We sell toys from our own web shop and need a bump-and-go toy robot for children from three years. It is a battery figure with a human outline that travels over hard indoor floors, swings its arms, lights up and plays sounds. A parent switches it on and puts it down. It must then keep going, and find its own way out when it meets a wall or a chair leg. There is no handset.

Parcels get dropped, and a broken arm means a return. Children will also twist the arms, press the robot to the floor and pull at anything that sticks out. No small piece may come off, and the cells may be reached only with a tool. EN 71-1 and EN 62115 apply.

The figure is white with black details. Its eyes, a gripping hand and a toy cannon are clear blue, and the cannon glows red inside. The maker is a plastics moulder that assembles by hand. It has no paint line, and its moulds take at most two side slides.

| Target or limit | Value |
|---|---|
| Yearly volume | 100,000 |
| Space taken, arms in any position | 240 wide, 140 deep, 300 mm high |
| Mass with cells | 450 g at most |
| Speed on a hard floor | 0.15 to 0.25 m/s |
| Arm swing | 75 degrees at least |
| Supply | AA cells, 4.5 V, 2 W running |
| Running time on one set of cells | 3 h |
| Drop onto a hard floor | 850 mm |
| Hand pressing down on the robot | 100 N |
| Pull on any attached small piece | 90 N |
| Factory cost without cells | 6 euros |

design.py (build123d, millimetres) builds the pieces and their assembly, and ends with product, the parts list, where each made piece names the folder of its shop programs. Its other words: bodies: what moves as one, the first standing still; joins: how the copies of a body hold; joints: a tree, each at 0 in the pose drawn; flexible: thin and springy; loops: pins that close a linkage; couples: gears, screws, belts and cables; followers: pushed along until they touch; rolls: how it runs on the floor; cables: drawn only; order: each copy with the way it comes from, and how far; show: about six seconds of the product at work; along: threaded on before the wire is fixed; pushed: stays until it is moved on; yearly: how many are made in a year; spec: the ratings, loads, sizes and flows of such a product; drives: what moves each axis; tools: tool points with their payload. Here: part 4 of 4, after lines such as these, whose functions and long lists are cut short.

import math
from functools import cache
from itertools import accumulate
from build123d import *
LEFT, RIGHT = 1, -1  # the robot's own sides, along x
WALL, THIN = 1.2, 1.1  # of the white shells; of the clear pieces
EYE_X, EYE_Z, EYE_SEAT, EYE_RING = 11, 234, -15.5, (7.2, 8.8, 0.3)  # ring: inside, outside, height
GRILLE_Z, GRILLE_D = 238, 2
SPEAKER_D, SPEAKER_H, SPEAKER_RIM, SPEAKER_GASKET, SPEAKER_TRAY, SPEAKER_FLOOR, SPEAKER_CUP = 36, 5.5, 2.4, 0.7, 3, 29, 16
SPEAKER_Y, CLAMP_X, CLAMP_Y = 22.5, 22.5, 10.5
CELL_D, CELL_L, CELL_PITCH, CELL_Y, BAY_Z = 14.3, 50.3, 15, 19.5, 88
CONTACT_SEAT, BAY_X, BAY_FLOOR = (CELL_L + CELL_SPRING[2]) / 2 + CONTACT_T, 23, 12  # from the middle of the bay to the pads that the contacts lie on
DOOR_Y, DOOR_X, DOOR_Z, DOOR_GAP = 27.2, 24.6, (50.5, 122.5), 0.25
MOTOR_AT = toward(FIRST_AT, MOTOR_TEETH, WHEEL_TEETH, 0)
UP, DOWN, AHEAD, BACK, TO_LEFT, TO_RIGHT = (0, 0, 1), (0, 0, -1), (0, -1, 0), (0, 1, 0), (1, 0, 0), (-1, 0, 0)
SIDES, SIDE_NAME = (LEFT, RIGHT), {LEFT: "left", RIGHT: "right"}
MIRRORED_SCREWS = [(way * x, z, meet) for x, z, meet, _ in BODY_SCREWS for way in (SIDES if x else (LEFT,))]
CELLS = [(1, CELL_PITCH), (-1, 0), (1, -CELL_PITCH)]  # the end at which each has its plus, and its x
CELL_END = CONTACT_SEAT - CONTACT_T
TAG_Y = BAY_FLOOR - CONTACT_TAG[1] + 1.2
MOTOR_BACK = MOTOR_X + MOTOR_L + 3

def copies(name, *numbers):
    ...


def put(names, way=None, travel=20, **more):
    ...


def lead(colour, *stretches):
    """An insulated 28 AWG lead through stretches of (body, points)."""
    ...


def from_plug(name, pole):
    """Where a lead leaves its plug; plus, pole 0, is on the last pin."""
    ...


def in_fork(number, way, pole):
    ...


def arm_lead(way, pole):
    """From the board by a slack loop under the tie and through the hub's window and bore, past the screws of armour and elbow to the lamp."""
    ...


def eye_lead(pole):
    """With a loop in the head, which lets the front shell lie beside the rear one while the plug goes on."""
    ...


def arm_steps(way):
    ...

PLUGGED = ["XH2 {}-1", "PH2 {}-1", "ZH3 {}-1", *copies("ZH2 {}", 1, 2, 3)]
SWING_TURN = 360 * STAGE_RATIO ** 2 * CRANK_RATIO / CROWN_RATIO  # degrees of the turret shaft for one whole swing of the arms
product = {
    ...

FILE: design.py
    # Supply: 4.5 V from three AA cells in series, 0.45 A running, 0.6 A with the clutch slipping and 1.5 A at the start, by the red and the black lead to the board.
    # There it passes transistor Q3, which blocks reversed cells, the slide switch, which stops all, and a 1.1 A resettable fuse.
    # Motor: from transistor Q1 with its diode, and a 0.5 A resettable fuse of its own that trips if the rotor stands, by the orange and the blue lead.
    # Speaker: from transistor Q2 through 10 ohm, by the green pair.
    # Lamps, 8 mA each, from the flasher chip: one in each forearm and two behind the visor, each place by a yellow and a white lead. There are no encoders, brakes or sensors.
    # Each pair ends in a keyed plug. The cells' pair is soldered to the tags inside the rear shell, as their windows pass no plug; the others to their parts on the bench.
    "cables": [
        lead("red", ("body", from_plug("cells", 0) + [(8.5, -0.5, 173), (11, 6, 150), (13, 7, 128), (CELL_PITCH, TAG_Y, BAY_Z + CONTACT_SEAT + 4), (CELL_PITCH, TAG_Y, BAY_Z + CONTACT_SEAT)])),
        lead("black", ("body", from_plug("cells", 1) + [(5.6, -0.5, 173), (0, 7, 140), *in_fork(0, RIGHT, 0), (-13, 8.5, 75), (-CELL_PITCH, TAG_Y, BAY_Z - CELL_END + 4), (-CELL_PITCH, TAG_Y, BAY_Z - CELL_END)])),
        *(lead(("orange", "blue")[pole], ("body", from_plug("motor", pole) + [(-2 * pole, 1, 173), (5 - 2 * pole, 4, 140), *in_fork(0, LEFT, 1 - pole), *in_fork(1, LEFT, 1 - pole), (24 - pole, 7, 58),
                                                                               (24.2 - pole, MOTOR_AT[0] + 3, 35 + 12 * pole), (MOTOR_BACK - 0.3, MOTOR_AT[0] - 0.7, MOTOR_AT[1] + 6.6 * (2 * pole - 1))])) for pole in (0, 1)),
        *(lead("green", ("body", from_plug("speaker", pole) + [(-5 - 2 * pole, 3.5, 182), (-3 - 2 * pole, 5, 200), (-1 - 3 * pole, 5, 215), (2 - 4 * pole, 7, 225), (2 - 4 * pole, SPEAKER_Y - SPEAKER_TRAY - 1.1, GRILLE_Z - 11.2)]))
          for pole in (0, 1)),
        *(eye_lead(pole) for pole in (0, 1)),
        *(lead(("yellow", "white")[pole], ("body", [(EYE_X + 1.25 - 2.5 * pole, EYE_SEAT + 4.5, EYE_Z), (7, -4 - pole, EYE_Z + 3 - pole), (-7, -4 - pole, EYE_Z + 3 - pole), (-EYE_X - 1.25 + 2.5 * pole, EYE_SEAT + 4.5, EYE_Z)])) for pole in (0, 1)),
        *(arm_lead(way, pole) for way in SIDES for pole in (0, 1)),
    ],
    "order": [
        # The leads are soldered to lamps, motor and speaker on the bench, and laid as these go in; those of the cells to the end contacts once these are seated; that is no step here
        {"group": "driven wheel", "steps": [put("Drive wheel-1"), put("Tyre-1", TO_RIGHT, 10)]},
        {"group": "loose wheel", "steps": [put("Free wheel-1"), put("Tyre-2", TO_LEFT, 10)]},
        {"group": "axle", "steps": [put("Drive axle-1"), put("@loose wheel", TO_RIGHT, 35), put("Axle crown-1", TO_RIGHT, 30), put("@driven wheel", TO_RIGHT, 10)]},
        {"group": "upright shaft", "steps": [put("Turret shaft-1"), put("Turret pinion-1", DOWN, 10)]},
        {"group": "turret", "steps": [put("Turret cage-1"), put("@upright shaft", DOWN, 30), put("Crown gear-1", UP, 12), put("@axle", DOWN), put("Turret cap-1", DOWN, 25)]},
        {"group": "clutch", "steps": [put("Clutch shaft-1"), *(put(f"Clutch {part}-1", TO_LEFT, 35) for part in ("spring", "gear", "pinion"))]},
        {"group": "motor", "steps": [put(["Motor-1", "Motor shaft-1"]), put("Motor pinion-1", TO_RIGHT, 10)]},
        {"group": "gearbox", "steps": [
            put("Gearbox right-1"), put(copies("Gear pin", 1, 2, 3), TO_LEFT, 30), put("Reduction gear-1", TO_LEFT, 30), put("@clutch", TO_LEFT, 40), put("Reduction gear-2", TO_LEFT, 40), put("Reduction gear-3", TO_LEFT, 40),
            put("Crank gear-1", TO_LEFT, 40), put("@motor", TO_LEFT, 45), put("@turret", TO_LEFT, 45), put("Gearbox left-1", TO_LEFT, 45), put(copies("Gearbox screw", 1, 2, 3), TO_LEFT, 30), put("Motor capacitor-1", TO_LEFT, 10),
            put("Crank-1", TO_LEFT), put("Crank-2", TO_RIGHT)]},
        *(arm_steps(way) for way in SIDES),
        {"group": "speaker", "steps": [put(["Speaker basket-1", "Speaker cone-1"])]},
        {"group": "board", "steps": [put("Board-1"), put([name.format("socket") for name in PLUGGED], AHEAD, 10), put(["Slide switch-1", "Switch lever-1"], BACK, 10)]},
        *({"group": f"contact {n}", "steps": [put(contact), put(f"Cell spring-{n}", (0, 0, end), 10)]} for n, (contact, (end, _)) in enumerate(zip(("Bridge contact-1", "Bridge contact-2", "End contact-2"), CELLS), 1)),
        {"group": "front", "steps": [
            put("Front shell-1"), put(["Chest boss-1", "Pelvis shield-1", *copies("Instep trim", 1, 2)], AHEAD, 40), put(copies("Trim screw", 1, 2, 3, 4), BACK, 45),
            put("Visor-1", BACK, 35), put(copies("Visor screw", 1, 2), BACK, 30), put(copies("Eye LED", 1, 2), BACK, 30)]},
        # The rear shell lies on its back in a nest, which also carries the arms until the front shell closes their bearings
        put("Rear shell-1"), put("End contact-1", BACK, 30), *(put(f"@contact {n}", BACK, 30) for n in (1, 2, 3)),
        put(copies("Heel wheel", 1, 2), BACK, 25), put("Heel pin-1", TO_LEFT, 30), put("Heel pin-2", TO_RIGHT, 30),
        put("@speaker", AHEAD, 30), put("Speaker clamp-1", AHEAD, 30), put(copies("Speaker screw", 1, 2), AHEAD, 30),
        put("@board", AHEAD, 40), put(copies("Board screw", 1, 2), AHEAD, 30),
        put("@gearbox", AHEAD, 60), put(copies("Mount screw", 1, 2), AHEAD, 60), put("@left arm", AHEAD, 40), put("@right arm", AHEAD, 40),
        put("Crank screw-1", TO_LEFT, 45), put("Crank screw-2", TO_RIGHT, 45), put([name.format("plug") for name in PLUGGED], AHEAD, 30),
        put("@front", AHEAD, 70), put(copies("Body screw", *range(1, len(MIRRORED_SCREWS) + 1)), BACK, 75),
        *(put(f"Cell-{n}", BACK, 25) for n in (1, 2, 3)),
        put("Retaining washer-1", BACK), put("Battery door-1", (0, 0.42, -0.91), 20, turn={"at": (0, DOOR_Y + WALL, DOOR_Z[1]), "axis": TO_LEFT, "angle": 25}), put("Door screw-1", BACK),
    ],
    "show": [
        {"light": True, "seconds": 0.5},
        {"move": {"turret shaft": -SWING_TURN / 2}, "seconds": 2, "steady": True},
        {"move": {"turret shaft": -SWING_TURN / 2 - 360, "turret": -360}, "seconds": 1, "steady": True},
        {"move": {"turret shaft": -SWING_TURN}, "seconds": 2, "steady": True},
    ],
    "spec": {"size": [210, None, 270], "grams": 340, "volts": 4.5, "watts": 2, "run_hours": 3, "use": "toy", "drop_mm": 850},
}
